**Servo-driven pan-and-tilt mount for a small FPV camera**

**Who needs it**
- Model-glider makers want to offer first-person-view flying on aircraft they sell ready built. They fit the mount to their canopy. The pilot adds camera, video transmitter and antennas.

**Targets**
- 2,000 a year
- Mass: 50 g at most, without the pilot's equipment
- The part fixed to the canopy: within 100 × 70 mm. Head and leads may overhang.
- Height: 85 mm at most above the canopy in any position, camera aside
- Pan: at least 50° each way. Tilt: from 30° below level to 75° above.
- Speed: 100° in 0.2 s, to follow the pilot's head

**Loads and surroundings**
- 12 g camera, in pull-ups of 5 times gravity
- 0.18 N·m about either axis if it jams
- A 10 N sideways knock on the camera in handling
- Dry-weather flying; the transmitter's case reaches 80 °C and needs air

**Must fit**
- Canopy: four countersunk M2 screws, front pair 35 mm apart, rear pair 43 mm, rows 65.5 mm apart
- Camera: 19 or 20 mm wide, two M2 screws a side, 5.6 mm apart
- Transmitter: up to 30 wide, 25 long and 12 mm high, on a foam pad, removable with a screwdriver
- Two antennas in 3 mm tubes, at least 75° apart, taped in by the pilot
- Receiver: 5.5 V, JR three-contact plugs, pulses of 1 to 2 ms at 50 Hz; 4 A at most with both axes stalled

**Making it**
- Our plant is a small plastics shop with bench assembly.
- Any tool may have two side-moving slides at most.
- Assembly is by hand with screwdrivers, without glue.

## Design

**How much work the axes do**

The camera is light. If its centre sits 26 mm from the tilt axis, a pull-up at 5 times gravity asks 0.012 × 49 × 0.026 = 0.015 N·m of the tilt drive. The cradle adds about 0.003. On pan, the worst lever comes with the camera tipped right back, 33 mm behind the pan axis. Even with the whole 5 g acting sideways that is 0.019 N·m, and the cradle adds about 0.005.

A standard 9 g micro servo stalls at 0.18 N·m, and I count a third of that, 0.06, as continuous. That is over twice the need, so each servo can drive its axis directly through the horn supplied with it. Metal-gear servos of 13 g would take knocks better, but two of them add 8 g to a mount I estimate at 43 g, and that breaks the 50 g limit. The sideways knock calls for one on each axis all the same, so at least 1 g must be saved elsewhere; the model still has a 9 g plastic-gear unit on each axis.

**Keeping two axes low on a glider**

The pan servo stands shaft up, its bottom 2 mm above the canopy inside an open pocket. The transmitter lies behind it, which suits the long canopy hole pattern. Putting the transmitter under the servo would shorten the base but add its 12 mm and a 2 mm pad. The 73 mm height would become 87, over the limit.

The tilt servo lies on its side on the pan platform, where it is 11.8 mm high instead of 21.6. Standing it up would need a pushrod, and the play in its joints would show in the picture. I set the tilt axis 7.1 mm behind the pan axis. The servo's shaft is 5.6 mm off the middle of its case, so the case, the heaviest thing on the head after the camera, is centred within 1.5 mm of the pan axis fore and aft.

The camera sits between a long arm on the tilt horn and a short cheek. A second pivot opposite the horn would have to reach round the back of the servo, making the head wider and heavier. The cantilever costs only 0.59 N × 10.5 mm = 6 N·mm at the hub in a pull-up, so I leave the pivot out. The pan axis likewise turns on the servo's own bearing, with no ring under the platform.

Tilting down ends where the camera meets the tilt servo. At 35° down, a body 20 mm tall and deep, centred on its screws, clears the servo's ear by 0.9 mm. I set travel at 35° down, 85° up and 60° each way in pan.

The cradle's floor leaves room for a square-edged camera 20 mm wide and tall. With 1.6 mm fillets in the floor's corners and its top 16 mm above the tilt axis, such a body would need its lower side edges rounded by 1.2 mm. So the fillets are 0.5 mm and the top lies at 15.5 mm: the body's edges pass 0.2 mm above the fillets, even if it sits against one side. The underside is at 12.5 mm, which keeps the floor 3 mm thick and clears the servo's rear ear by 0.9 mm as the camera tips back. If the cheek alone takes the 10 N knock, the floor beside it bears 10 × 12.1 = 121 N·mm. It is 2.8 mm thick there after draft, and 8 mm wide between its chamfers, so the stress is 6 × 121 / (8 × 2.8²) = 11.6 MPa. The tight corner raises that about 2.3 times, to 27 MPa.

**Two horns that carry everything**

The knock decides the horn seats. On the platform, 10 N at the camera acts 36 mm above the middle of the horn's hub, giving 360 N·mm. A horn blade 1.2 mm thick should not bend under that, so each 7 mm hub is pressed into a bore lengthened by a collar to 3.2 mm, of which 2.6 grips. Averaged over the hub's width, the peak pressure is 6 × 360 / (7 × 2.6²) = 46 MPa. With the deck alone, 1.6 mm would grip and the same sum gives 121 MPa, well past the yield of any plastic I would use. Six small crush ribs in each bore take up the scatter between horn and moulding.

Two 1.4 × 4 screws hold each horn. On pan they sit 17 mm apart, so a jam at 0.18 N·m puts 10.6 N on each. Only 0.4 mm separates each collar from its servo's boss.

The pan horn is sunk so that its screw heads are level with the deck. The tilt servo hangs on its ears 0.45 mm above, and covers the pan shaft screw.

**Four mouldings**

The pieces are base, transmitter clamp, pan platform and camera cradle. Printing would need no tools, but at 2,000 sets a year I mould them; I put the changeover near 700 sets, still to be confirmed. The material is polycarbonate. ABS softens too close to the transmitter's 80 °C, and polycarbonate is also tough in a knock. Pilot holes are about 0.85 of the screw diameter, because tighter ones can crack it. Most long faces along the pull get about 0.5 to 0.75° of draft, and thick places are cored from hidden sides.

The base carries the antennas too. Each holder leans out at 48° above horizontal, which puts the two 84° apart. Upright holders would be parallel, and separate ones would mean two more pieces. A leaning arm can't be drawn upward, so a rear slide forms the holders and a short front slide cuts their channels, 3.4 mm wide at the tip. That uses up both permitted slides. The platform needs one, for the sideways ear seats, and the cradle one, for the camera gap. The clamp needs none.

The clamp is a T on two posts, screwed down by two 2.5 × 10 screws. An elastic strap would weigh less but would age against a hot transmitter. Four windows in the tray let air reach it from below, if the canopy is open there and the pad leaves them free.

**Leads**

The pan servo doesn't move, so its lead is fixed: up out of the front of the pocket, back along its side and down through the right front window. The tilt lead hangs in a free loop to the left window. I allow 76 mm, against an estimated 62 for full right pan. Both run rearward in ways 1.4 mm deep under the plate, so the canopy can't pinch the 1.1 mm wires.

**Putting it together**

Both servos are centred first. The pan servo goes down 0.8 mm to the rear, so its lead passes the front pillar through a 1.7 mm gap, then slides forward and gets its two ear screws. The platform, with its horn already fitted, goes on the spline and gets its shaft screw. Then come the tilt servo, the cradle with its horn, the plugs through the windows, and the clamp. On the aircraft, the head is turned 45° aside to reach each front canopy screw.

**Against the brief**

The model below still lacks the change of both servos; the mount can't be released until it is in and the open points below are settled.

- Volume: moulding suits 2,000 a year; not costed in detail.
- Mass: 43 g by estimate, 51 g with the two heavier servos that the knock calls for. That misses the limit by 1 g, so at least that much must be saved elsewhere and the mount weighed.
- Fixed part: 88 × 61 mm against 100 × 70, met.
- Height: 73 mm at the worst tilt against 85, met.
- Travel: 60° each way, 35° down, 85° up as drawn, against 50°, 30° and 75°. It isn't shown that the servos turn the full 120° on pulses of 1 to 2 ms; many turn about 90°, so both must be specified for it.
- Speed: 120° takes 0.18 s at 6 V unloaded, so 100° takes about 0.16 s at 5.5 V. That is for the 9 g servos; open until the speed of the new ones is known, and to be tested with a camera.
- Pull-up: about 0.025 N·m at most against 0.06, met.
- Jam at 0.18 N·m: the horn fixings hold. Even the outer tilt screw alone, 14.2 mm from the axis, presses on the horn with only 180 / (14.2 × 1.4 × 1.2) = 7.5 MPa, against a yield near 60. That is also the servo's stall torque, so it is for moments only; to be tested.
- Sideways knock: 46 MPa at the pan hub, about 18 MPa in the cradle arm and 27 MPa in the corner of the cradle's floor, against a yield near 60. With the camera tipped right back it is missed: 10 N × 33 mm = 0.33 N·m overpowers the pan servo. That servo must become a 13 g metal-gear one, 4 g heavier, whose gears, spline and horn are shown to take 0.33 N·m; its speed, its fit in the pocket and its horn's fit in the platform have to be checked. With the head panned, the knock is missed on tilt too, as shown below; that servo must also change, and its fit on the platform and its horn's fit in the cradle be checked. The servo's bearing and ears are to be tested.
- Heat: to be tested with a transmitter running. Dry weather: met; the servos are unsealed.
- Canopy holes: pairs 35 and 43 mm apart, rows 65.5 mm, met. Plugs and voltage: JR three-contact and 4.8 to 6 V as drawn; the new servos must be chosen to match. Pulses: open, as under travel.
- Current: two 9 g servos draw about 2 A when stalled. The two heavier ones may take 4 A together; their stall current is to be checked.
- Camera: met, for a body 20 mm wide and tall even with square edges. A 19 mm one leaves up to 1.5 mm, to be filled with washers.
- Transmitter: 35 mm between the ribs, 30.8 mm from the clamp's lip to the front of its bar and 14 mm high, met with the pad. Antennas: met.
- Slides and hand assembly: met.

Some weak spots remain. A fore-and-aft knock above 0.18 / 0.026 = 7 N overpowers the tilt servo and may strip its plastic gears. With the head panned 60°, the 10 N knock from the aircraft's side puts 8.7 N that way. So the tilt axis needs a metal-gear servo too, shown to take 8.7 × 0.026 = 0.23 N·m, and at least 1 g saved elsewhere. With the camera tipped right back, a sideways knock above 0.18 / 0.033 = 5.5 N does the same to the pan servo. I accept neither. There are no end stops, so a wrong radio setting can drive the camera into the servo. Stops must be added, or the buyer asked whether limits set in the radio will do. Nothing holds the head firmly with the power off. Reaching the pan shaft screw means taking out the tilt servo. The clamp screws stand 0.5 mm proud, and the cradle's inner horn screw comes 1 mm through the arm.

design.py (build123d, millimetres) builds the pieces and their assembly, and ends with product, the parts list, where each made piece names the folder of its shop programs. Its other words: bodies: what moves as one, the first standing still; joins: how the copies of a body hold; joints: a tree, each at 0 in the pose drawn; cables: drawn only; order: each copy with the way it comes from, and how far; show: about six seconds of the product at work; stands: false if it is held, hung or bolted down; mounted: what a wall, door or bench holds; carries: the load of its use; yearly: how many are made in a year; spec: the ratings, loads, sizes and flows of such a product; drives: what moves each axis; tools: tool points with their payload.

FILE: design.py
"""Pan and tilt mount for a micro FPV camera: four polycarbonate mouldings and two 9 g micro servos.

The origin is on the pan axis at the underside of the base; +x is forward, +y is left.
"""
from math import radians, tan

from build123d import *


PAN, LEAN = 4.5, 37
# Each servo travels 120, from straight ahead and upright; further down, a 19 mm camera would meet the tilt servo.
PAN_SWING, TILT_DOWN, TILT_UP = 60, 35, 85
DRAFT, SLIGHT_DRAFT = 0.75, 0.55  # on faces along the pull of a mould
SLOPE = tan(radians(DRAFT))
LEAD_IN = 0.3
SIDES = (1, -1)
RIGHT, UP, DOWN = (0, -1, 0), (0, 0, 1), (0, 0, -1)

# Standard 9 g micro servo of the SG90 size, standing on its bottom cover with its shaft on the z axis
SERVO_L, SERVO_W, SERVO_H, SERVO_R, SERVO_EDGE_R = 22.5, 11.8, 21.6, 0.9, 0.25
SEAT_L, SEAT_W = 23.2, 12.7  # both seats take the largest case of that class, 23 x 12.5
SHAFT_OFFSET = 5.6  # from the middle of the case
EAR_Z, EAR_T, EAR_SPAN, EAR_PITCH, EAR_HOLE, EAR_SLOT = 15, 2.2, 32, 28, 2.1, 1.1
EAR_XS = [side * EAR_PITCH / 2 - SHAFT_OFFSET for side in SIDES]
SEAM = 0.2
SEAM_ZS = (5.4, EAR_Z - SEAM)  # between bottom cover, middle case and gear cover
BOSS_D, BOSS_H, BOSS_R = 10.4, 3.8, 0.5
IDLER_X, IDLER_D, IDLER_H = -5.2, 5.6, 3.3
DIMPLE_X, DIMPLE_D, DIMPLE_DEPTH = -6.4, 1.6, 0.5
CASE_SCREW_PITCH, CASE_SCREW_WELL, CASE_SCREW_SINK = (20.2, 9.5), 2.4, 0.7
CASE_SCREW_XY = [(i * CASE_SCREW_PITCH[0] / 2 - SHAFT_OFFSET, j * CASE_SCREW_PITCH[1] / 2) for i in SIDES for j in SIDES]
OUTLET_Z, OUTLET = 2.2, (1.5, 4, 3)  # where the lead leaves: depth, width, height
SPLINE_D, SPLINE_ROOT, SPLINE_TEETH, SPLINE_TOP = 4.8, 4.3, 20, 28.2  # standard micro servo spline
JOURNAL_D, JOURNAL_PLAY, OUTPUT_GEAR_D, OUTPUT_GEAR_H = 5, 0.06, 8.4, 2.6
SHAFT_PILOT, SHAFT_HOLE_DEPTH = 1.6, 5.8

# The stock horns that come with the servo, single and double, on the same hub; their outer face is on z = 0
HORN_Z, HUB_Z = 30.2, 25.8  # outer face and foot of the hub, above the servo's bottom
HUB_D, HORN_T, HORN_ROOT_W, HORN_TIP_W = 7, 1.2, 5.8, 3.8
HORN_HOLES = [4.7 + 1.9 * k for k in range(6)]
HORN_HOLE_D, HORN_WELL_D, HORN_WELL_DEPTH = 1, 4.6, 1
TILT_HORN_ARMS, TILT_HORN_SCREWS = (HORN_HOLES[5],), (HORN_HOLES[2], HORN_HOLES[5])
PAN_HORN_ARMS, PAN_HORN_SCREWS = (-HORN_HOLES[4], HORN_HOLES[4]), (-HORN_HOLES[2], HORN_HOLES[2])
HORN_PLAY, RECESS_DRAFT = 0.15, 4  # round a horn in its recess, whose walls open to lead it in
COLLAR_D, HUB_BORE = 9.4, HUB_D + 0.1  # a collar takes the whole length of each hub, so that no moment bends a blade
CRUSH_RIBS, CRUSH_RIB_D, CRUSH = 6, 1, 0.05  # in its bore; they take up the scatter of both mouldings

# Screws: diameter, then the head across and high
EAR_SCREW_D, EAR_SCREW_HEAD, EAR_SCREW_WASHER = 2, (3.6, 1.3), (4.8, 0.4)
HORN_SCREW_D, HORN_SCREW_HEAD = 1.4, (2.7, 0.7)  # cuts its thread through the seated horn's own hole and on into the moulding
SHAFT_SCREW_D, SHAFT_SCREW_HEAD = 2, (3.8, 1.65)
CASE_SCREW_D, CASE_SCREW_HEAD = 1, (1.9, 0.7)
CLAMP_SCREW_D, CLAMP_SCREW_HEAD_D, CLAMP_SCREW_RIM = 2.5, 5, 0.5  # the whole cone bears, 12 MPa at 0.12 N m; the rim stands proud
# One length serves all four horn screws, so the inner one on the cradle stands 1 out of the arm
EAR_SCREW_L, HORN_SCREW_L, SHAFT_SCREW_L, CASE_SCREW_L, CLAMP_SCREW_L = 7, 4, 6, 18, 10
EAR_PILOT, HORN_PILOT, CLAMP_PILOT, TIP_ROOM = 1.7, 1.2, 2.1, 0.8  # 0.85 d, so that polycarbonate doesn't crack
CLAMP_CLEARANCE = 2.7

# Base: plate
PLATE_T, PLATE_EDGE_R = 3.5, 0.4
NECK_Y, NECK_X, TRAY_Y, TRAY_X = 12.5, (-23, -10.5), 21, -30
NOTCH_X, NOTCH_Y, CORNER_R = -68, 6.2, 2
WING_TIP, WING_HEEL, WING_R = (12, 12), (-8, 19.2), 1.5
FIXINGS = [(0, 17.5), (-65.5, 21.5)]
FIXING_D, FIXING_SINK_D, FIXING_EAR_R, FIXING_BLEND = 2.5, 4.4, 3, 1.2
WINDOW_Y, FRONT_WINDOW_X, REAR_WINDOW_X, WINDOW_CUT, WINDOW_R = (2.5, 13.5), (-43.5, -31), (-60.5, -48), 5, 1.6
RIB_L, RIB_Y, RIB_W, RIB_H = 20, 18.4, 1.8, 1.2
# Base: servo pocket and clamp posts
POCKET_X, POCKET_Y, POCKET_H, POCKET_WALL, POCKET_R = (-19.2, 9.2), 8.2, 13.5, 1, 0.6  # with room in front for the lead's bend
POCKET_BLEND, PILLAR_BLENDS = 0.4, (0.3, 0.8)  # into the plate, and into the rear and the front pillar
POCKET_WAIST = 10.4  # height at which the pocket is narrowest, and under which the pillars stay out of it
GUIDE_XS, GUIDE_W, GUIDE_H = (-13, -2), 1.2, 2  # ribs that lead the servo in
PILLAR_W, PILLAR_H, PILLAR_IN = 4.9, 17, 2
PILLAR_CORE_X, PILLAR_CORE_D = EAR_XS[1] - 0.4, 1.8
SERVO_SHIFT = 0.8  # the servo goes down this far to the rear, so that its lead passes the front pillar in a gap of 1.7
POST_X, POST_Y, POST_W, POST_H, POST_BLEND = -45.8, 22.8, 6.2, 17.5, 2.5
POST_CORE_D, POST_CORE_H = 2.8, 8.5
# Base: antenna holders
HOLDER_X = (-76.6, -71.6)
HOLDER_FRONT = Plane((HOLDER_X[1], 0, 0), z_dir=(1, 0, SLOPE))
HOLDER_TIP_OUT, HOLDER_TIP_IN = (30.3, 30.2), (24.8, 33)
HOLDER_ANGLE, HOLDER_TAPER = 48, 4  # above the horizontal; each flank opens toward the foot
HOLDER_WAIST_Z, HOLDER_WAIST_R, HOLDER_KNEE_R, HOLDER_TOE_R, HOLDER_EDGE_R = 10, 5, 8, 1.5, 1.2
HOLDER_BLEND, HOLDER_BLEND_L = 1.5, 12.8
CHANNEL_WALL, CHANNEL_L, CHANNEL_R, CHANNEL_END_R = 1.3, 25.5, 1.3, 3
FOOT_CORE_X, FOOT_CORES = (-75, -73.2), [((7.8, 14), 9.8), ((12, 18.6), 3.2)]  # span in y and height
# Base: underside
RELIEF_DEPTH, RELIEF_R = 1.4, 0.5
WING_RELIEF = [(8.4, 10), (8.4, 11.6), (4, 13.6), (-3.6, 13.6), (-6.6, 16.8), (-9.4, 10)]
NECK_RELIEF, TRAY_RELIEF = [(-23.4, 10.4), (-29.2, 17.4)], ((-60.5, -32), (15.5, 18.2))
LEAD_WAY_Y, LEAD_WAY_W = 9.8, 4.2  # a way for each lead under the plate

# Transmitter clamp, with the top of the posts on z = 0
CLAMP_T, CLAMP_EDGE_R = 4, 0.6
BAR_X, BAR_END_Y, BAR_CORNER_Y, BAR_END_X, BAR_END_R = (-4.5, 6), 27, 21.2, 2, 4.2
STEM_W, STEM_L, STEM_NOSE_R = 8.4, 29, 5.5
LIP_H, LIP_L, LIP_RAMP = 1.6, 3, 1.2
RECESS_W, RECESS_ROOF = 21.6, 1.3
RECESS_L, CLAMP_WALL = 8, 2  # run of the recess's sloping roof, and what the coring of the crossbar leaves

# Pan platform, in the frame of the head
PAN_SERVO_Z = PILLAR_H - EAR_Z
PLATFORM_L, PLATFORM_Z, PLATFORM_T, PLATFORM_R, PLATFORM_EDGE_R = 32.6, 29.1, 3.8, 0.6, 0.3
PLATFORM_Y, PLATFORM_STEP_Y = (-1.3, 8.5), -5.4
PLATFORM_TOP = PLATFORM_Z + PLATFORM_T
PAN_HORN_FLOOR = PAN_SERVO_Z + HORN_Z - HORN_T  # the horn is sunk until its screw heads are level with the deck
HORN_BOSS_D = 3.4  # under the deck, so that each horn screw grips two diameters
TILT_X, TILT_Z, TILT_SERVO_Y = -7.1, PLATFORM_TOP + SEAT_W / 2, 17.4  # the tilt servo bears on its ears alone
PLATFORM_MID = TILT_X + SHAFT_OFFSET
TILT_EAR_XS = [TILT_X - x for x in EAR_XS]
TONGUE_W, TONGUE_Y, TONGUE_R, TONGUE_BLEND = 7.2, 16, 2.8, 3.2
UPRIGHT_Y, UPRIGHT_TOP, UPRIGHT_R = TILT_SERVO_Y - EAR_Z, 41.8, 2
UPRIGHT_W = (PLATFORM_L - SEAT_L) / 2
UPRIGHT_XS = [PLATFORM_MID + side * (SEAT_L + UPRIGHT_W) / 2 for side in SIDES]
UPRIGHT_CORE, UPRIGHT_CORE_H = (1.6, 3), 6.5
DECK_CORE, DECK_CORE_H, DECK_CORE_PITCH = (3.4, 6), 1.8, 18

# Camera cradle, upright, with the tilt axis along y
ARM_W, ARM_T, ARM_Y, ARM_HEEL, ARM_TIP, ARM_R = 12.2, 3, -9.8, 5, 33.4, 4.5
CAMERA_GAP, CHEEK_T = 20.2, 3.4  # for a standard micro FPV camera, 19 or 20 wide
FLOOR_Z, FLOOR_T, FLOOR_CHAMFER, FLOOR_R = 12.5, 3, 2, 0.5  # a square-edged camera 20 tall passes above the fillets
CRADLE_R, CRADLE_EDGE_R = 1, 0.6
CAMERA_X, CAMERA_ZS, CAMERA_HOLE, CAMERA_SINK_D = 1.3, (23.4, 29), 2.2, 4  # for its M2 side screws

# Leads, and standard JR servo plugs with three contacts at 2.54
WIRE_D, WIRE_PITCH = 1.1, 1.12
PLUG_L, PLUG_W, PLUG_T, PLUG_KEY, PLUG_PITCH, PLUG_BORE = 14.2, 7.9, 2.6, 0.6, 2.54, 1.8
PLUG_WAYS = [k * PLUG_PITCH for k in (-1, 0, 1)]
PLUG_WINDOW_L, PLUG_LATCH, PLUG_MOUTH = 5.6, (3, 1.2), 1
PLUG_GRIP_L, PLUG_GRIP_W = 5, 8.5
CONTACT_X, CONTACT_L = 2, 11
PLUG_PLACES = [((-116, 21), 150), ((-143, 66), 140)]  # pan and tilt plug on the floor: place and heading


def outline(corners):
    """A polygon through corners (x, y) or (x, y, radius)."""
    if sum(a[0] * b[1] - a[1] * b[0] for a, b in zip(corners, corners[1:] + corners[:1])) < 0:
        corners = corners[::-1]  # anticlockwise, so that the face looks up
    with BuildSketch() as sketch:
        with BuildLine():
            Polyline([corner[:2] for corner in corners], close=True)
        make_face()
        for x, y, *radius in corners:
            if radius:
                fillet(sketch.vertices().sort_by_distance((x, y, 0))[0], radius[0])
    return sketch.face()


def on_side(side, corners):
    return [(x, side * y, *radius) for x, y, *radius in corners]


def both_sides(corners):
    """The corners of the left half, followed by those of the right."""
    return corners + on_side(-1, corners)[::-1]


def box_corners(xs, ys, radius):
    return [(xs[0], ys[0], radius), (xs[1], ys[0], radius), (xs[1], ys[1], radius), (xs[0], ys[1], radius)]


def drafted(face, height, angle=DRAFT):
    """A prism on a face that narrows away from it; a negative angle widens it."""
    plane = Plane(face.face())
    with BuildPart() as prism:
        extrude(face, height)
        walls = prism.faces().filter_by(lambda wall: abs(wall.normal_at().dot(plane.z_dir)) < 0.5)
        draft(walls, plane, angle if height > 0 else -angle)
    return prism.part


def pilot_hole(d, depth):
    """The room of a cored hole for a self-tapping screw, with its lead-in; it goes down from z = 0."""
    taper = depth * SLOPE / 2
    with BuildPart() as hole:
        revolve(Plane.XZ * outline([(0, 0), (d / 2 + LEAD_IN, 0), (d / 2 + taper, taper - LEAD_IN), (d / 2 - taper, -depth), (0, -depth)]), Axis.Z)
    return hole.part


def horn_outline(arms, grow=0.0):
    """The hub, with an arm along x to each end hole."""
    tip, root = HORN_TIP_W / 2 + grow, HORN_ROOT_W / 2 + grow
    with BuildSketch() as sketch:
        Circle(HUB_D / 2 + grow)
        for reach in arms:
            add(outline(both_sides([(0, root), (reach, tip)])))
            with Locations((reach, 0)):
                Circle(tip)
    return sketch.sketch


def horn_seat(arms, screws):
    """The room of a horn whose blade lies on z = 0: its recess, the ribbed bore for its hub and a pilot for each screw."""
    bore, mouth, depth = HUB_BORE / 2, HUB_D / 2 + HORN_PLAY, HORN_SCREW_L - HORN_T + TIP_ROOM
    with BuildPart() as seat:
        add(drafted(horn_outline(arms, HORN_PLAY), 2 * HORN_T, -RECESS_DRAFT))
        revolve(Plane.XZ * outline([(0, 0), (mouth, 0), (bore, -LEAD_IN), (bore, -depth), (0, -depth)]), Axis.Z)
        with BuildSketch(Plane.XY.offset(-LEAD_IN)):
            with PolarLocations((HUB_D + CRUSH_RIB_D) / 2 - CRUSH, CRUSH_RIBS):
                Circle(CRUSH_RIB_D / 2)
        extrude(amount=-depth, mode=Mode.SUBTRACT)
        with Locations([(r, 0) for r in screws]):
            Cylinder(HORN_PILOT / 2, depth, align=(Align.CENTER, Align.CENTER, Align.MAX))
    return seat.part


def spline_outline():
    radii = (SPLINE_D / 2, SPLINE_ROOT / 2)
    points = [Vector(radii[k % 2], 0).rotate(Axis.Z, k * 180 / SPLINE_TEETH) for k in range(2 * SPLINE_TEETH)]
    return outline([(point.X, point.Y) for point in points])


def plate_outline():
    """Front wings, neck and tray, with the four fixing ears and the feet of the posts."""
    rear = HOLDER_X[1] - 0.3
    wing = [(POCKET_X[1], POCKET_Y + 0.2, WING_R / 2), (*WING_TIP, WING_R), FIXINGS[0], (*WING_HEEL, CORNER_R), (NECK_X[1], NECK_Y, WING_R)]
    tray = [(NECK_X[0], NECK_Y, CORNER_R), (TRAY_X, TRAY_Y, CORNER_R), (rear, TRAY_Y), (rear, NOTCH_Y), (NOTCH_X, NOTCH_Y, CORNER_R)]
    lobes = [(at, FIXING_EAR_R, FIXING_BLEND) for at in FIXINGS] + [((POST_X, POST_Y), POST_W / 2, POST_BLEND)]
    with BuildSketch() as sketch:
        add(outline(both_sides(wing + tray)))
        for (x, y), radius, blend in lobes:
            with Locations((x, y), (x, -y)):
                Circle(radius)
            roots = [v for v in sketch.vertices() if Vector(v.X - x, abs(v.Y) - y).length < radius + 0.01 and abs(v.Y) < y + 1]
            fillet(roots, blend)
    return sketch.sketch


def window_outlines():
    (rear, front), (inner, outer) = FRONT_WINDOW_X, WINDOW_Y
    cut = [(x, y, WINDOW_R) for x, y in [(rear, inner), (front, inner), (front, outer - WINDOW_CUT), (front - WINDOW_CUT, outer), (rear, outer)]]
    return [outline(on_side(side, corners)) for side in SIDES for corners in (cut, box_corners(REAR_WINDOW_X, WINDOW_Y, WINDOW_R))]


def relief_outlines():
    """Shallow pockets under the wings, the neck and the tray, and a way for each lead."""
    wing, neck = ([(x, y, RELIEF_R) for x, y in corners] for corners in (WING_RELIEF, NECK_RELIEF))
    tray = box_corners(*TRAY_RELIEF, RELIEF_R)
    way = box_corners((HOLDER_X[0] - 1, FRONT_WINDOW_X[0] + 3), (LEAD_WAY_Y - LEAD_WAY_W / 2, LEAD_WAY_Y + LEAD_WAY_W / 2), RELIEF_R)
    return [outline(both_sides(neck))] + [outline(on_side(side, corners)) for side in SIDES for corners in (wing, tray, way)]


def stud_outline(centre, width, behind, angle):
    """A post that is round toward angle, and square for a length behind its centre."""
    with BuildSketch() as sketch:
        with Locations(Location(centre, angle)):
            Circle(width / 2)
            Rectangle(width, width, align=(Align.MAX, Align.CENTER), mode=Mode.SUBTRACT)
            add(outline(both_sides([(0, width / 2), (-behind, width / 2, POCKET_R)])))
    return sketch.sketch


def pillar_outlines():
    return [stud_outline((x, 0), PILLAR_W, PILLAR_IN, angle) for x, angle in zip(EAR_XS, (0, 180))]


def pocket_outline():
    """The outside of the servo pocket, blended into the pillar at each end."""
    with BuildSketch() as sketch:
        add([outline(box_corners(POCKET_X, (-POCKET_Y, POCKET_Y), POCKET_R)), *pillar_outlines()])
        for x, blend in zip(POCKET_X, PILLAR_BLENDS):
            fillet([v for v in sketch.vertices() if abs(v.X - x) < 0.01 and abs(v.Y) < PILLAR_W], blend)
    return sketch.sketch


def pocket_foot():
    """The blend between pocket and plate, which ends before the pocket's front corners."""
    with BuildPart() as foot:
        extrude(outline(box_corners((NECK_X[0], WING_TIP[0]), (1 - NECK_Y, NECK_Y - 1), CORNER_R)), PLATE_T)
        add(drafted(pocket_outline(), POCKET_H))
        fillet(foot.faces().filter_by(Plane.XY).sort_by(Axis.Z)[1].inner_wires().edges(), POCKET_BLEND)
        split(bisect_by=Plane.YZ.offset(POCKET_X[1] - 2 * POCKET_R), keep=Keep.BOTTOM)
    return foot.part


def cove(radius):
    """The section of a blend between a floor along x and a wall along y; it reaches a little into both."""
    with BuildSketch() as sketch:
        add(outline([(-LEAD_IN, -LEAD_IN), (radius, -LEAD_IN), (radius, radius), (-LEAD_IN, radius)]))
        with Locations((radius, radius)):
            Circle(radius, mode=Mode.SUBTRACT)
    return sketch.sketch


def antenna_channel():
    """The room in the left holder, one wall inside both flanks; it opens forward and runs out past the tip."""
    corners = []
    for tip, side in zip((HOLDER_TIP_OUT, HOLDER_TIP_IN), SIDES):
        along = Vector(1, 0).rotate(Axis.Z, HOLDER_ANGLE + side * HOLDER_TAPER)
        start = Vector(tip) + along.rotate(Axis.Z, side * 90) * CHANNEL_WALL
        mouth, end = start + along * 3, start - along * (CHANNEL_L + side)
        corners += [(mouth.X, mouth.Y), (end.X, end.Y, CHANNEL_END_R)][::side]
    rear, front = HOLDER_X
    with BuildPart() as channel:
        add(drafted(Plane.YZ.offset(front) * outline(corners), rear + CHANNEL_WALL - front))
        fillet(channel.faces().sort_by(Axis.X)[0].edges().sort_by(Axis.Z)[:-1], CHANNEL_R)
    return channel.part


def antenna_holder():
    """The left holder: a waisted foot and an arm that leans outward."""
    (rear, front), (out_y, out_z), (in_y, in_z) = HOLDER_X, HOLDER_TIP_OUT, HOLDER_TIP_IN
    waist_y = out_y - (out_z - HOLDER_WAIST_Z) / tan(radians(HOLDER_ANGLE + HOLDER_TAPER))
    knee_z = in_z - (in_y - NOTCH_Y) * tan(radians(HOLDER_ANGLE - HOLDER_TAPER))
    lean = PLATE_T * SLOPE
    profile = outline([(NOTCH_Y - lean, -PLATE_T), (TRAY_Y + lean, -PLATE_T), (TRAY_Y - lean, PLATE_T, HOLDER_TOE_R),
                       (waist_y, HOLDER_WAIST_Z, HOLDER_WAIST_R), HOLDER_TIP_OUT, HOLDER_TIP_IN, (NOTCH_Y + knee_z * SLOPE, knee_z, HOLDER_KNEE_R)])
    with BuildPart() as holder:
        add(drafted(Plane.YZ.offset(front) * profile, rear - front))
        fillet(holder.faces().sort_by(Axis.X)[0].edges().sort_by(Axis.Z)[1:-1], HOLDER_EDGE_R)
        split(bisect_by=Plane.XY)
        split(bisect_by=HOLDER_FRONT, keep=Keep.BOTTOM)
        add(antenna_channel(), mode=Mode.SUBTRACT)
    return holder.part


def make_base():
    """Plate with servo pocket, transmitter tray, clamp posts and antenna holders."""
    wall = POCKET_WALL + (2 * POCKET_H - POCKET_WAIST) * SLOPE
    waist = Pos(Z=POCKET_WAIST) * outline(box_corners((POCKET_X[0] + wall, POCKET_X[1] - wall), (wall - POCKET_Y, POCKET_Y - wall), 0.5))
    holder = antenna_holder()
    with BuildPart() as base:
        # plate with four windows
        add(drafted(plate_outline(), PLATE_T))
        fillet(base.faces().sort_by(Axis.Z)[-1].edges().filter_by(lambda edge: edge.center().X > HOLDER_X[1]), PLATE_EDGE_R)
        add([drafted(window, PLATE_T) for window in window_outlines()], mode=Mode.SUBTRACT)
        # servo pocket, open below, with a pillar for each ear; the lead turns up beneath the front one
        add([drafted(pocket_outline(), POCKET_H), pocket_foot()])
        add(drafted(waist, POCKET_H - POCKET_WAIST, -DRAFT), mode=Mode.SUBTRACT)
        add([drafted(pillar, PILLAR_H) for pillar in pillar_outlines()])
        add(drafted(waist, -POCKET_WAIST, -DRAFT), mode=Mode.SUBTRACT)
        chamfer(base.edges().group_by(Axis.Z)[-1].filter_by(Axis.Y), LEAD_IN)
        with Locations([(x, 0, PILLAR_H) for x in EAR_XS]):
            add(pilot_hole(EAR_PILOT, EAR_SCREW_L - EAR_T + TIP_ROOM), mode=Mode.SUBTRACT)
        # four ramped ribs lead the servo in
        face, back, top = SEAT_W / 2, POCKET_Y - POCKET_WALL, POCKET_WAIST + GUIDE_H
        guide = [(face, POCKET_WAIST), (back, POCKET_WAIST), (back, top), (face, top - back + face)]
        extrude([Plane.YZ.offset(x) * outline([(side * y, z) for y, z in guide]) for x in GUIDE_XS for side in SIDES], GUIDE_W)
        # posts for the clamp; they and the rear pillar are cored from below
        add([drafted(stud_outline((POST_X, side * POST_Y), POST_W, POST_W / 2, side * 90), POST_H) for side in SIDES])
        with Locations([(POST_X, side * POST_Y, POST_H) for side in SIDES]):
            add(pilot_hole(CLAMP_PILOT, CLAMP_SCREW_L - CLAMP_T + TIP_ROOM), mode=Mode.SUBTRACT)
        with BuildSketch():
            with Locations([(POST_X, side * POST_Y) for side in SIDES]):
                Circle(POST_CORE_D / 2)
            with Locations((PILLAR_CORE_X, 0)):
                Circle(PILLAR_CORE_D / 2)
        extrude(amount=POST_CORE_H, taper=DRAFT, mode=Mode.SUBTRACT)
        # ribs that flank the transmitter, each tied to its post
        with BuildPart() as ribs:
            with BuildSketch(Plane.XY.offset(PLATE_T)):
                with Locations([(POST_X, side * RIB_Y) for side in SIDES]):
                    RectangleRounded(RIB_L, RIB_W, 0.7)
            extrude(amount=RIB_H)
            fillet(ribs.edges().group_by(Axis.Z)[-1], 0.5)
        with Locations([(POST_X, side * (RIB_Y + RIB_W / 2), PLATE_T) for side in SIDES]):
            Box(POST_W - 2 * POCKET_R, RIB_W, RIB_H, align=(Align.CENTER, Align.CENTER, Align.MIN))
        # antenna holders, blended into the plate
        add([holder, holder.mirror(Plane.XZ)])
        toe = Pos(HOLDER_X[1] - (PLATE_T + HOLDER_BLEND) * SLOPE, PLATE_T) * cove(HOLDER_BLEND)
        for side in SIDES:
            extrude(Plane.XZ.offset(side * (NOTCH_Y + PLATE_EDGE_R + 0.1)) * toe, side * HOLDER_BLEND_L)
        # coring of the underside
        for ys, height in FOOT_CORES:
            add([drafted(outline(on_side(side, box_corners(FOOT_CORE_X, ys, RELIEF_R))), height) for side in SIDES], mode=Mode.SUBTRACT)
        extrude(relief_outlines(), RELIEF_DEPTH, mode=Mode.SUBTRACT)
        # countersunk holes for the screws into the aircraft
        with Locations([(x, side * y, PLATE_T) for x, y in FIXINGS for side in SIDES]):
            CounterSinkHole(FIXING_D / 2, FIXING_SINK_D / 2, PLATE_T, 90)
    return base.part


def make_clamp():
    """The T that holds a video transmitter down on its foam pad; its origin is midway between the posts."""
    (rear, front), lip_end = BAR_X, LIP_L + LIP_RAMP - STEM_L
    plan = outline(both_sides([(front, BAR_CORNER_Y, 1), (BAR_END_X, BAR_END_Y, 3), (rear, BAR_END_Y, BAR_END_R),
                               (rear, STEM_W / 2, CORNER_R), (-STEM_L - 1, STEM_W / 2)]))
    profile = outline([(front + 1, 0), (front + 1, CLAMP_T), ((CLAMP_T + LIP_H) * SLOPE - STEM_L, CLAMP_T, STEM_NOSE_R),
                       (-STEM_L, -LIP_H), (LIP_L - STEM_L, -LIP_H), (lip_end, 0)])
    with BuildPart() as clamp:
        # crossbar and stem, with the lip turned down at its end
        add(drafted(Pos(Z=-LIP_H) * plan, LIP_H + CLAMP_T))
        extrude(Plane.XZ * profile, BAR_END_Y + 1, both=True, mode=Mode.INTERSECT)
        rim = clamp.faces().sort_by(Axis.Z)[-1].edges().filter_by(lambda edge: edge.center().X > STEM_NOSE_R + 1 - STEM_L)
        fillet(rim, CLAMP_EDGE_R)
        # recess under the front of the crossbar; its roof thickens toward the stem, whose twist it bears
        mouth = CLAMP_T - RECESS_ROOF
        recess = outline([(front - RECESS_L, 0), (front + 1, 0), (front + 1, mouth), (front, mouth)])
        extrude(Plane.XZ * recess, RECESS_W / 2, both=True, mode=Mode.SUBTRACT)
        # coring of the crossbar; the stem and its root stay solid
        bar = box_corners((rear + CLAMP_WALL, front - CLAMP_WALL), (RECESS_W / 2 + CLAMP_WALL, POST_Y - POST_W / 2 - 0.5), 1)
        extrude([outline(on_side(side, bar)) for side in SIDES], CLAMP_T - CLAMP_WALL, mode=Mode.SUBTRACT)
        with Locations([(0, side * POST_Y, CLAMP_T) for side in SIDES]):
            CounterSinkHole(CLAMP_CLEARANCE / 2, CLAMP_SCREW_HEAD_D / 2, CLAMP_T, 90)
    return clamp.part


def platform_outline():
    """A deck along the tilt servo, crossed by a tongue under each arm of the horn."""
    right, left = PLATFORM_Y
    corners = []
    for side in SIDES:
        end, step, tongue = PLATFORM_MID + side * PLATFORM_L / 2, PLATFORM_MID + side * SERVO_L / 2, side * TONGUE_W / 2
        corners += [(tongue, -TONGUE_Y, TONGUE_R), (tongue, PLATFORM_STEP_Y, TONGUE_BLEND), (step, PLATFORM_STEP_Y, 1), (step, right, PLATFORM_R),
                    (end, right, PLATFORM_R), (end, left, PLATFORM_R), (tongue, left, TONGUE_BLEND), (tongue, TONGUE_Y, TONGUE_R)][::side]
    return outline(corners)


def make_platform():
    """Carries the tilt servo on its side, over the sunk pan horn."""
    left, underside = PLATFORM_Y[1], Plane.XY.offset(PLATFORM_Z)
    seats = Plane.XZ.offset(-UPRIGHT_Y)
    horn_floor = Location((0, 0, PAN_HORN_FLOOR), (0, 0, 90))
    with BuildPart() as platform:
        add(drafted(underside * platform_outline(), PLATFORM_T))
        fillet(platform.edges().group_by(Axis.Z)[-1], PLATFORM_EDGE_R)
        # round-topped uprights, with a flat seat and a pilot hole for each ear
        with BuildPart():
            with BuildSketch(underside):
                with Locations([(x, left) for x in UPRIGHT_XS]):
                    RectangleRounded(UPRIGHT_W, left - UPRIGHT_Y + 1, PLATFORM_R, align=(Align.CENTER, Align.MAX))
            extrude(amount=UPRIGHT_TOP - PLATFORM_Z, taper=DRAFT)
            crowns = [box_corners((x - UPRIGHT_W / 2, x + UPRIGHT_W / 2), (0, UPRIGHT_TOP), UPRIGHT_R) for x in UPRIGHT_XS]
            extrude([seats * outline(crown) for crown in crowns], -left, mode=Mode.INTERSECT)
        with Locations([seats * Pos(x, TILT_Z) for x in TILT_EAR_XS]):
            CounterSinkHole(EAR_PILOT / 2, EAR_PILOT / 2 + LEAD_IN, left, 90)
        # coring under the uprights and the deck
        with BuildSketch(underside):
            with Locations([(x, (UPRIGHT_Y + left) / 2) for x in UPRIGHT_XS]):
                RectangleRounded(*UPRIGHT_CORE, PLATFORM_R)
        extrude(amount=UPRIGHT_CORE_H, taper=DRAFT, mode=Mode.SUBTRACT)
        with BuildSketch(underside):
            with Locations([(PLATFORM_MID + side * DECK_CORE_PITCH / 2, sum(PLATFORM_Y) / 2) for side in SIDES]):
                RectangleRounded(*DECK_CORE, PLATFORM_R)
        extrude(amount=DECK_CORE_H, mode=Mode.SUBTRACT)
        # collar, screw bosses and seat for the double horn
        with BuildSketch(underside):
            Circle(COLLAR_D / 2)
        extrude(amount=PAN_SERVO_Z + HUB_Z - PLATFORM_Z)
        with BuildSketch(underside):
            with Locations([(0, r) for r in PAN_HORN_SCREWS]):
                Circle(HORN_BOSS_D / 2)
        extrude(amount=PAN_HORN_FLOOR + HORN_T - HORN_SCREW_L - PLATFORM_Z)
        add(horn_floor * horn_seat(PAN_HORN_ARMS, PAN_HORN_SCREWS), mode=Mode.SUBTRACT)
    return platform.part


def camera_gap():
    """The room between the cheeks, which opens by the draft toward their tips and runs on past them."""
    floor = FLOOR_Z + FLOOR_T
    rise = ARM_TIP - floor
    near, far, spread = ARM_Y + rise * SLOPE, ARM_Y + rise * SLOPE + CAMERA_GAP, 2 * rise * SLOPE
    with BuildPart() as gap:
        profile = outline([(near, floor, FLOOR_R), (far, floor, FLOOR_R), (far + spread, floor + 2 * rise), (near - spread, floor + 2 * rise)])
        extrude(Plane.YZ * profile, ARM_W, both=True)
    return gap.part


def make_cradle():
    """Long arm, floor and short cheek; the origin is on the tilt axis."""
    half, inner_face = ARM_W / 2, Plane.XZ.offset(-ARM_Y)
    horn_floor = Plane.XZ.offset(HORN_Z - HORN_T - TILT_SERVO_Y) * Rot(Z=90)
    top = [(half, ARM_TIP, ARM_R), (-half, ARM_TIP, CRADLE_R)]
    heel = [(-half, -ARM_HEEL, ARM_R), (half, -ARM_HEEL, ARM_R)]
    foot = [(-half, FLOOR_Z + FLOOR_CHAMFER, CRADLE_R), (FLOOR_CHAMFER - half, FLOOR_Z),
            (half - FLOOR_CHAMFER, FLOOR_Z), (half, FLOOR_Z + FLOOR_CHAMFER, CRADLE_R)]
    with BuildPart() as cradle:
        # the long arm, and beside it the block that becomes floor and cheek
        add(drafted(inner_face * outline(heel + top), ARM_T))
        add(drafted(inner_face * outline(foot + top), -CAMERA_GAP - CHEEK_T, SLIGHT_DRAFT))
        ends = cradle.faces().sort_by(Axis.Y)
        fillet(ends[0].edges() + ends[-1].edges(), CRADLE_EDGE_R)
        fillet(cradle.edges().filter_by(Axis.X).sort_by_distance((0, ARM_Y, FLOOR_Z))[0], CRADLE_R)
        add(camera_gap(), mode=Mode.SUBTRACT)
        # two countersunk camera holes a side
        outsides = ((ARM_Y - ARM_T, -1), (ARM_Y + CAMERA_GAP + CHEEK_T, 1))
        with Locations([Plane((CAMERA_X, y, z), z_dir=(0, side, 0)) for y, side in outsides for z in CAMERA_ZS]):
            CounterSinkHole(CAMERA_HOLE / 2, CAMERA_SINK_D / 2, CHEEK_T + 1, 90)
        # collar and seat for the single horn
        with BuildSketch(inner_face):
            Circle(COLLAR_D / 2)
        extrude(amount=ARM_Y + HUB_Z - TILT_SERVO_Y)
        add(horn_floor * horn_seat(TILT_HORN_ARMS, TILT_HORN_SCREWS), mode=Mode.SUBTRACT)
    return cradle.part


def make_servo_case():
    """Bottom cover, middle case and gear cover of a micro servo; motor, gears, potentiometer and board are shut in."""
    middle, upside_down = (-SHAFT_OFFSET, 0), (180, 0, 0)
    with BuildPart() as case:
        with BuildSketch():
            with Locations(middle):
                RectangleRounded(SERVO_L, SERVO_W, SERVO_R)
        extrude(amount=SERVO_H)
        fillet(case.edges().group_by(Axis.Z)[0] + case.edges().group_by(Axis.Z)[-1], SERVO_EDGE_R)
        with BuildSketch(*[Plane.XY.offset(z) for z in SEAM_ZS]):
            with Locations(middle):
                Rectangle(SERVO_L + 1, SERVO_W + 1)
                RectangleRounded(SERVO_L - 2 * SEAM, SERVO_W - 2 * SEAM, SERVO_R, mode=Mode.SUBTRACT)
        extrude(amount=SEAM, mode=Mode.SUBTRACT)
        # slotted ears
        with BuildSketch(Plane.XY.offset(EAR_Z)):
            with Locations(middle):
                RectangleRounded(EAR_SPAN, SERVO_W, SERVO_R)
            for x, side in zip(EAR_XS, SIDES):
                with Locations((x, 0)):
                    Circle(EAR_HOLE / 2, mode=Mode.SUBTRACT)
                with Locations((x + side * EAR_HOLE / 2, 0)):
                    Rectangle(EAR_HOLE, EAR_SLOT, mode=Mode.SUBTRACT)
        extrude(amount=EAR_T)
        # bosses over the output gear and the idler
        with BuildSketch(Plane.XY.offset(SERVO_H - 1)):
            Circle(BOSS_D / 2)
        extrude(amount=BOSS_H + 1)
        fillet(case.edges().group_by(Axis.Z)[-1], BOSS_R)
        with BuildSketch(Plane.XY.offset(SERVO_H)):
            SlotCenterPoint((IDLER_X / 2, 0), (IDLER_X, 0), IDLER_D)
        extrude(amount=IDLER_H)
        with Locations((DIMPLE_X, 0, SERVO_H + IDLER_H), Location((*middle, 0), upside_down)):
            Hole(DIMPLE_D / 2, DIMPLE_DEPTH)
        # bearing of the output, and the room of its gear
        with Locations((0, 0, SERVO_H + BOSS_H)):
            Hole((JOURNAL_D + JOURNAL_PLAY) / 2, BOSS_H)
        with BuildSketch(Plane.XY.offset(SERVO_H - JOURNAL_PLAY / 2)):
            Circle(OUTPUT_GEAR_D / 2 + 0.2)
        extrude(amount=OUTPUT_GEAR_H + JOURNAL_PLAY, mode=Mode.SUBTRACT)
        # holes of the case screws, and the lead's outlet
        with Locations([Location((x, y, 0), upside_down) for x, y in CASE_SCREW_XY]):
            CounterBoreHole(CASE_SCREW_D / 2, CASE_SCREW_WELL / 2, CASE_SCREW_SINK, CASE_SCREW_SINK + CASE_SCREW_L + TIP_ROOM)
        with Locations((SERVO_L / 2 - SHAFT_OFFSET, 0, OUTLET_Z)):
            Box(*OUTLET, align=(Align.MAX, Align.CENTER, Align.CENTER), mode=Mode.SUBTRACT)
    return case.part


def make_servo_output():
    """Output gear, journal and spline, with a pilot for the shaft screw."""
    gear, journal = OUTPUT_GEAR_D / 2, JOURNAL_D / 2
    with BuildPart() as output:
        revolve(Plane.XZ * outline([(0, SERVO_H), (gear, SERVO_H), (gear, SERVO_H + OUTPUT_GEAR_H), (journal, SERVO_H + OUTPUT_GEAR_H),
                                    (journal, SPLINE_TOP - 0.5), (journal - 0.5, SPLINE_TOP), (0, SPLINE_TOP)]), Axis.Z)
        with BuildSketch(Plane.XY.offset(SERVO_H + BOSS_H + 0.2)):
            Circle(JOURNAL_D)
            add(spline_outline(), mode=Mode.SUBTRACT)
        extrude(amount=BOSS_H, mode=Mode.SUBTRACT)
        with Locations((0, 0, SPLINE_TOP)):
            Hole(SHAFT_PILOT / 2, SHAFT_HOLE_DEPTH)
    return output.part


def horn(arms):
    """A servo horn as it is supplied."""
    hub_h = HORN_Z - HUB_Z
    with BuildPart() as part:
        extrude(horn_outline(arms), -HORN_T)
        Cylinder(HUB_D / 2, hub_h, align=(Align.CENTER, Align.CENTER, Align.MAX))
        chamfer(part.edges().group_by(Axis.Z)[0], LEAD_IN)
        extrude(Pos(Z=SPLINE_TOP - HORN_Z) * spline_outline(), -hub_h, mode=Mode.SUBTRACT)
        CounterBoreHole(SHAFT_SCREW_D / 2 + 0.1, HORN_WELL_D / 2, HORN_WELL_DEPTH)
        with Locations([(r if reach > 0 else -r, 0) for reach in arms for r in HORN_HOLES if r <= abs(reach)]):
            Hole(HORN_HOLE_D / 2)
    return part.part


def make_pan_horn():
    return horn(PAN_HORN_ARMS)


def make_tilt_horn():
    return horn(TILT_HORN_ARMS)


def screw(d, length, head, pointed=True):
    """A cross-recessed screw, shank toward -z; head lists the corners (r, z) from the shank up to the crown."""
    tip = [(0.1 * d, -length), (d / 2, 0.8 * d - length)] if pointed else [(0.38 * d, -length), (d / 2, 0.12 * d - length)]
    crown = head[-1][1]
    wing = outline([(-0.6 * d, crown), (-0.15 * d, crown - 0.55 * d), (0.15 * d, crown - 0.55 * d), (0.6 * d, crown)])
    with BuildPart() as part:
        revolve(Plane.XZ * outline([(0, -length), *tip, *head, (0, crown)]), Axis.Z)
        extrude([Plane.XZ * wing, Plane.YZ * wing], 0.12 * d, both=True, mode=Mode.SUBTRACT)
    return part.part


def pan_head(d, width, height):
    return [(d / 2, 0), (width / 2, 0), (width / 2, height, 0.55 * height)]


def make_ear_screw():
    (width, height), (washer, thickness) = EAR_SCREW_HEAD, EAR_SCREW_WASHER
    corners = [(EAR_SCREW_D / 2, 0), (washer / 2, 0), (washer / 2, thickness), (width / 2, thickness), (width / 2, height, 0.6 * height)]
    return screw(EAR_SCREW_D, EAR_SCREW_L, corners)


def make_horn_screw():
    return screw(HORN_SCREW_D, HORN_SCREW_L, pan_head(HORN_SCREW_D, *HORN_SCREW_HEAD), pointed=False)


def make_shaft_screw():
    return screw(SHAFT_SCREW_D, SHAFT_SCREW_L, pan_head(SHAFT_SCREW_D, *SHAFT_SCREW_HEAD))


def make_case_screw():
    return screw(CASE_SCREW_D, CASE_SCREW_L, pan_head(CASE_SCREW_D, *CASE_SCREW_HEAD), pointed=False)


def make_clamp_screw():
    shank, rim = CLAMP_SCREW_D / 2, CLAMP_SCREW_HEAD_D / 2
    corners = [(shank, shank - rim - CLAMP_SCREW_RIM), (rim, -CLAMP_SCREW_RIM), (rim, 0, CLAMP_SCREW_RIM / 2)]
    return screw(CLAMP_SCREW_D, CLAMP_SCREW_L, corners, pointed=False)


def make_plug():
    """Housing of a servo plug, lying flat with the lead's end at x = 0; two bevelled edges key it, and a shoulder is its grip."""
    half = PLUG_W / 2
    section = [(PLUG_KEY - half, 0), (half - PLUG_KEY, 0), (half, PLUG_KEY), (half, PLUG_T), (-half, PLUG_T), (-half, PLUG_KEY)]
    along = (Align.MIN, Align.CENTER, Align.CENTER)
    with BuildPart() as plug:
        extrude(Plane.YZ * outline(section), PLUG_L)
        Box(PLUG_GRIP_L, PLUG_GRIP_W, PLUG_T, align=(Align.MIN, Align.CENTER, Align.MIN))
        with Locations([(0, y, PLUG_T / 2) for y in PLUG_WAYS]):
            Box(CONTACT_X + CONTACT_L, PLUG_BORE, PLUG_BORE, align=along, mode=Mode.SUBTRACT)
            Box(PLUG_L, PLUG_MOUTH, PLUG_MOUTH, align=along, mode=Mode.SUBTRACT)
        # a window over each contact, with the latch that holds it
        with BuildSketch(Plane.XY.offset(PLUG_T)):
            with Locations([((PLUG_L - PLUG_WINDOW_L) / 2, y) for y in PLUG_WAYS]):
                Rectangle(PLUG_WINDOW_L, PLUG_BORE, align=along[:2])
                Rectangle(*PLUG_LATCH, align=along[:2], mode=Mode.SUBTRACT)
        extrude(amount=-PLUG_T / 2, mode=Mode.SUBTRACT)
    return plug.part


def make_contact():
    """Crimp socket on the end of a wire."""
    with BuildPart() as contact:
        with BuildSketch(Plane.YZ):
            Rectangle(PLUG_BORE, PLUG_BORE)
            Rectangle(WIRE_D + 0.1, WIRE_D + 0.1, mode=Mode.SUBTRACT)
        extrude(amount=CONTACT_L)
    return contact.part

head = Rot(Z=PAN)
cradle = head * Location((TILT_X, 0, TILT_Z), (0, -LEAN, 0))
pan_servo = Location((0, 0, PAN_SERVO_Z))
tilt_servo = head * Plane((TILT_X, TILT_SERVO_Y, TILT_Z), (-1, 0, 0), RIGHT).location
pan_horn = head * pan_servo * Location((0, 0, HORN_Z), (0, 0, 90))
tilt_horn = tilt_servo * Location((0, 0, HORN_Z), (0, 0, LEAN - 90))
across = Plane(tilt_servo).z_dir  # along the tilt shaft, to the right
case_corners = [Location((x, y, CASE_SCREW_SINK), (180, 0, 0)) for x, y in CASE_SCREW_XY]
plugs = [Location(place, heading) for place, heading in PLUG_PLACES]

if __name__ == "__main__":
    case, output, shaft_screw, plug, contact = make_servo_case(), make_servo_output(), make_shaft_screw(), make_plug(), make_contact()
    ear_screw, horn_screw, case_screw, clamp_screw = make_ear_screw(), make_horn_screw(), make_case_screw(), make_clamp_screw()
    assembly = Compound(children=[
        Location() * make_base(),  # Base-1
        Location((POST_X, 0, POST_H)) * make_clamp(),  # Transmitter clamp-1
        head * make_platform(),  # Pan platform-1
        cradle * make_cradle(),  # Camera cradle-1
        pan_servo * case,  # Pan servo case-1
        pan_horn * Pos(Z=-HORN_Z) * output,  # Pan servo output-1
        *[pan_servo * place * case_screw for place in case_corners],  # Pan case screw
        tilt_servo * case,  # Tilt servo case-1
        tilt_horn * Pos(Z=-HORN_Z) * output,  # Tilt servo output-1
        *[tilt_servo * place * case_screw for place in case_corners],  # Tilt case screw
        pan_horn * make_pan_horn(),  # Pan horn-1
        tilt_horn * make_tilt_horn(),  # Tilt horn-1
        pan_horn * Pos(Z=-HORN_WELL_DEPTH) * shaft_screw,  # Pan shaft screw-1
        tilt_horn * Pos(Z=-HORN_WELL_DEPTH) * shaft_screw,  # Tilt shaft screw-1
        *[pan_horn * Pos(r, 0) * horn_screw for r in PAN_HORN_SCREWS],  # Horn screw
        *[tilt_horn * Pos(r, 0) * horn_screw for r in TILT_HORN_SCREWS],  # Horn screw
        *[servo * Pos(x, 0, EAR_Z + EAR_T) * ear_screw for servo in (pan_servo, tilt_servo) for x in EAR_XS],  # Ear screw
        *[Pos(POST_X, side * POST_Y, POST_H + CLAMP_T + CLAMP_SCREW_RIM) * clamp_screw for side in SIDES],  # Clamp screw
        *[place * plug for place in plugs],  # Plug
        *[place * Pos(CONTACT_X, y, PLUG_T / 2) * contact for place in plugs for y in PLUG_WAYS],  # Plug contact
    ])


def headings(points):
    """The way that a smooth line runs at each of its points: along the arc through that point and its neighbours."""
    steps = [b - a for a, b in zip(points, points[1:])]
    inner = [(a / a.dot(a) + b / b.dot(b)).normalized() for a, b in zip(steps, steps[1:])]
    first = steps[0].normalized()
    return [first * 2 * first.dot(inner[0]) - inner[0], *inner, steps[-1].normalized()]


def lead(stations, plug):
    """Brown, red and yellow wire side by side, from a servo to its plug.

    A station is (body, middle of the lead, way from red to brown).
    """
    bodies = [body for body, _, _ in stations] + ["base", "base"]
    middles = [Vector(point) for _, point, _ in stations]
    sideways = [(Vector(way) - run * run.dot(Vector(way))).normalized() for (_, _, way), run in zip(stations, headings(middles))]
    wires = []
    for k, colour in ((1, "#6b3a26"), (0, "#d8281c"), (-1, "#f5cf0a")):
        points = [middle + side * k * WIRE_PITCH for middle, side in zip(middles, sideways)]
        points += [(plug * Pos(x, k * PLUG_PITCH, PLUG_T / 2)).position for x in (-1, CONTACT_X + 1)]
        wires.append({"d": WIRE_D, "finish": f"{colour} plastic", "through": list(zip(bodies, points, headings(points)))})
    return wires


def outlet(servo):
    """The root of a servo's lead."""
    return (servo * Pos(SERVO_L / 2 - SHAFT_OFFSET - OUTLET[0], 0, OUTLET_Z)).position


FLAT = RELIEF_DEPTH / 2  # height of a lead that lies on the floor
ON_EDGE = FLAT + WIRE_PITCH


def under_plate(side):
    xs = (FRONT_WINDOW_X[0] + 1, REAR_WINDOW_X[1], REAR_WINDOW_X[0], HOLDER_X[0] + 2, HOLDER_X[0] - 2)
    return [((x, side * LEAD_WAY_Y, FLAT), RIGHT) for x in xs]


# The pan lead turns up beneath the front pillar, climbs out of the pocket's front right corner and arches back into the right window.
# No wire of either lead is bent to a radius under three diameters.
pan_lead = [("base", point, way) for point, way in [
    (outlet(pan_servo), (-0.1, -1, 0.1)), ((5.5, -0.2, 4.9), (-0.1, -1.3, 0)), ((6.6, -0.8, 5.9), (-0.1, -1.4, -0.2)), ((7.3, -2, 7.4), (-0.1, -0.8, -0.7)),
    ((7.2, -3.6, 9.3), (0.1, -0.9, -0.8)), ((6.4, -5.1, 11.8), (-0.3, -0.8, -0.3)), ((6.1, -5.7, 13.7), (-0.7, -0.7, -0.2)),
    ((6, -6.7, 16.4), (-0.9, -0.4, 0.3)), ((5.3, -8, 18.8), (-0.8, -0.2, 0.5)), ((3, -9.8, 20.7), (-0.7, 0.6, 0.4)), ((-2.5, -11.6, 20.2), (-0.1, 0.2, 1)),
    ((-8.4, -11, 17.5), UP), ((-21.4, -10.2, 11), UP), ((-30.8, -9.8, 6.1), (0, -0.3, 1)), ((-36.8, -9.7, 2.5), (0, -0.9, 0.5)),
    *under_plate(-1), ((-88, -5, FLAT), (-0.7, -1, 0)), ((-104, 12, FLAT), (-0.7, -1, 0))]]
# The tilt lead hangs in a free loop, 76 long from its last point on the head to the left window; the head's full swing to the right takes 62.
tilt_lead = [("head", outlet(tilt_servo), UP), ("head", (-15.7, 15.7, 38.6), (-0.1, 0, 1)), ("head", (-21, 20.5, 35.5), (-0.4, 0.2, 0.9))]
tilt_lead += [("base", point, way) for point, way in [
    ((-26, 30, 31), (-0.8, 0.1, 0.6)), ((-34.5, 40, 24.5), (-0.8, -0.3, 0.5)), ((-42.4, 35.5, 16.5), (-0.8, -0.5, 0.3)), ((-37.4, 24.8, 15), (-0.9, -0.3, 0.3)),
    ((-33.6, 16.2, 14), (-0.7, -0.4, 0.6)), ((-34.7, 9.8, 9.4), (-0.3, -0.9, 0.3)), ((-38.6, 8.7, 2.1), (0, -1, -0.1)), *under_plate(1),
    ((-85, 15, ON_EDGE), (-1, -0.5, -1)), ((-83, 26, ON_EDGE), DOWN), ((-77, 35, ON_EDGE), DOWN), ((-82, 42.5, ON_EDGE), DOWN),
    ((-95, 46, ON_EDGE), DOWN), ((-118, 50.5, ON_EDGE), (0, -0.4, -1)), ((-134, 58.5, PLUG_T / 2), (-0.6, -0.8, -0.2))]]

# Each servo holds a brushed motor, four spur stages, a 5 kOhm potentiometer and a board with controller and H-bridge
STALL, RATED, SPEED = 0.18, 0.06, 667
SERVO = f"digital micro servo 9 g, SG90 size {SERVO_L} x {SERVO_W}, plastic gears, 4.8 to 6 V, {STALL} N m, 120 deg travel in 0.18 s"
SHAFT_SCREW = f"TAPPING {SHAFT_SCREW_D}x{SHAFT_SCREW_L}"
PLUG = "JR servo plug, 3 crimp contacts at 2.54, 3 A"
SCREW_STEEL, BRIGHT = "cold-heading steel C10C", "nickel"
PAYLOAD_KG, PULL_UP_G = 0.012, 5  # a micro camera, and the aircraft's hardest manoeuvre


def copies(name, *numbers):
    return [f"{name}-{n}" for n in numbers]


def moulded(folder):
    return {"folder": folder, "material": "PC", "finish": "black plastic"}


def bought(name, material, finish, grams, *threads):
    return {"bought": name, "material": material, "finish": finish, "grams": grams, "threads": threads}


def thread(male, d, pitch, start, end, at=(0, 0)):
    """A thread along z; a negative pitch cuts its own."""
    return {"male": male, "d": d, "pitch": pitch, "from": [*at, start], "to": [*at, end]}


case_threads = [thread(False, CASE_SCREW_D, 0.25, EAR_Z, CASE_SCREW_SINK + CASE_SCREW_L + TIP_ROOM, at) for at in CASE_SCREW_XY]
# Both servos are the same unit; a case's grams take in the motor, gears, potentiometer and board that it shuts in
servo_case = bought(SERVO, "ABS", "black plastic", 8.2, *case_threads)
servo_output = bought(SERVO, "acetal (POM)", "white plastic", 0.3)
servo_screw = bought(SERVO, SCREW_STEEL, BRIGHT, 0.12, thread(True, CASE_SCREW_D, 0.25, CASE_SCREW_SINK - EAR_Z, -CASE_SCREW_L))

product = {
    "name": "Pan and tilt FPV camera mount",
    "yearly": 2000,
    "pieces": {
        "Base": moulded("base"),
        "Transmitter clamp": moulded("clamp"),
        "Pan platform": moulded("platform"),
        "Camera cradle": moulded("cradle"),
        "Pan servo case": servo_case,
        "Pan servo output": servo_output,
        "Pan case screw": servo_screw,
        "Tilt servo case": servo_case,
        "Tilt servo output": servo_output,
        "Tilt case screw": servo_screw,
        "Pan horn": bought("double-arm micro servo horn, 20-tooth spline 4.8", "acetal (POM)", "white plastic", 0.3),
        "Tilt horn": bought("single-arm micro servo horn, 20-tooth spline 4.8", "acetal (POM)", "white plastic", 0.23),
        "Pan shaft screw": {"bought": SHAFT_SCREW, "finish": BRIGHT},
        "Tilt shaft screw": {"bought": SHAFT_SCREW, "finish": BRIGHT},
        "Horn screw": bought(f"low pan-head self-tapping screw {HORN_SCREW_D} x {HORN_SCREW_L}, flat end, cross recess", SCREW_STEEL, BRIGHT, 0.06,
                             thread(True, HORN_SCREW_D, -0.45, 0, -HORN_SCREW_L)),
        "Ear screw": bought(f"washer-head self-tapping screw {EAR_SCREW_D} x {EAR_SCREW_L}, cross recess", SCREW_STEEL, BRIGHT, 0.3,
                            thread(True, EAR_SCREW_D, -0.8, 0, -EAR_SCREW_L)),
        "Clamp screw": bought(f"countersunk self-tapping screw {CLAMP_SCREW_D} x {CLAMP_SCREW_L}, flat end, cross recess", SCREW_STEEL, "blackened steel", 0.38,
                              thread(True, CLAMP_SCREW_D, -0.9, -CLAMP_SCREW_RIM - CLAMP_SCREW_D / 2, -CLAMP_SCREW_L)),
        "Plug": bought(PLUG, "PA6", "black plastic", 0.17),
        "Plug contact": bought(PLUG, "brass C260", "gold", 0.06),
    },
    "bodies": {
        "base": ["Base-1"],
        "head": ["Pan servo output-1", "Pan horn-1", "Pan shaft screw-1", "Pan platform-1", "Tilt servo case-1",
                 *copies("Horn screw", 1, 2), *copies("Ear screw", 3, 4), *copies("Tilt case screw", 1, 2, 3, 4)],
        "cradle": ["Tilt servo output-1", "Tilt horn-1", "Tilt shaft screw-1", "Camera cradle-1", *copies("Horn screw", 3, 4)],
    },
    "joins": [["Pan horn-1", "Pan platform-1", "press"], ["Tilt horn-1", "Camera cradle-1", "press"]],
    "joints": [  # no outside stops: the ends of travel are set in the radio
        {"name": "pan", "type": "hinge", "on": "base", "moves": "head", "at": (pan_servo * Pos(Z=SERVO_H + BOSS_H)).position, "axis": UP,
         "range": [-PAN_SWING - PAN, PAN_SWING - PAN]},
        {"name": "tilt", "type": "hinge", "on": "head", "moves": "cradle", "at": (tilt_servo * Pos(Z=SERVO_H + BOSS_H)).position, "axis": across,
         "range": [-TILT_DOWN - LEAN, TILT_UP - LEAN]},
    ],
    "drives": [
        {"joint": "pan", "by": ["Pan servo case-1", "Pan servo output-1"], "rated": RATED, "peak": STALL, "speed": SPEED},
        {"joint": "tilt", "by": ["Tilt servo case-1", "Tilt servo output-1"], "rated": RATED, "peak": STALL, "speed": SPEED},
    ],
    "tools": [{"on": "Camera cradle-1", "at": (cradle * Pos(CAMERA_X, ARM_Y + CAMERA_GAP / 2, sum(CAMERA_ZS) / 2)).position, "payload_kg": PAYLOAD_KG}],
    # One rail: 5.5 V, 4 A from the aircraft's receiver, through the red (plus) and brown (ground) wire of each lead.
    # Pan servo: the first three wires, from Plug-1; tilt servo: the other three, from Plug-2. Yellow carries pulses of 1 to 2 ms at 50 Hz.
    # Each motor is driven by the H-bridge in its own case, whose board also reads the potentiometer: 1 A at stall, on 26 AWG wire and 3 A contacts.
    # There is no brake, fan or stop button: both drives stop when the receiver loses its supply.
    "cables": lead(pan_lead, plugs[0]) + lead(tilt_lead, plugs[1]),
    "order": [
        {"put": ["Base-1"]},
        {"put": ["Pan servo case-1", "Pan servo output-1", *copies("Pan case screw", 1, 2, 3, 4)], "path": [[-SERVO_SHIFT, 0, 0], [0, 0, 20]]},
        {"put": copies("Ear screw", 1, 2), "from": UP, "travel": 12},
        {"group": "platform", "steps": [
            {"put": ["Pan platform-1"]},
            {"put": ["Pan horn-1"], "from": UP, "travel": 16},
            {"put": copies("Horn screw", 1, 2), "from": UP, "travel": 16}]},
        {"put": ["@platform"], "from": UP, "travel": 10},
        {"put": ["Pan shaft screw-1"], "from": UP, "travel": 18},
        {"put": ["Tilt servo case-1", "Tilt servo output-1", *copies("Tilt case screw", 1, 2, 3, 4)], "from": UP, "travel": 16},
        {"put": copies("Ear screw", 3, 4), "from": across, "travel": 20},
        {"group": "cradle", "steps": [
            {"put": ["Camera cradle-1"]},
            {"put": ["Tilt horn-1"], "from": across, "travel": 8},
            {"put": copies("Horn screw", 3, 4), "from": across, "travel": 8}]},
        {"put": ["@cradle"], "from": across, "travel": 32},
        {"put": ["Tilt shaft screw-1"], "from": across, "travel": 10},
        # each plug comes crimped to its servo's lead, and is passed down through a front window here
        {"put": ["Plug-1", *copies("Plug contact", 1, 2, 3)], "from": UP, "travel": 10},
        {"put": ["Plug-2", *copies("Plug contact", 4, 5, 6)], "from": UP, "travel": 10},
        {"put": ["Transmitter clamp-1"], "from": UP, "travel": 20},
        {"put": copies("Clamp screw", 1, 2), "from": UP, "travel": 14},
    ],
    "show": [
        {"move": {"pan": -PAN, "tilt": -LEAN}, "seconds": 0.8},
        {"move": {"pan": PAN_SWING - PAN, "tilt": -TILT_DOWN - LEAN}, "seconds": 1.2},
        {"move": {"pan": -PAN_SWING - PAN, "tilt": -LEAN}, "seconds": 1.8},
        {"move": {"pan": -PAN, "tilt": TILT_UP - LEAN}, "seconds": 1.4},
        {"move": {"pan": 0, "tilt": 0}, "seconds": 0.8},
    ],
    "carries": [{"on": ["Camera cradle-1"], "newtons": round(PULL_UP_G * 9.81 * PAYLOAD_KG, 2)}],
    "stands": False,
    "mounted": ["Base-1"],  # by four loose screws into the canopy; the head is turned 45 aside to reach each front one
    "spec": {
        "grams": 43,
        "volts": 5.5,
        "loads": [{"joint": "pan", "newton_metres": STALL}, {"joint": "tilt", "newton_metres": STALL}],
    },
}
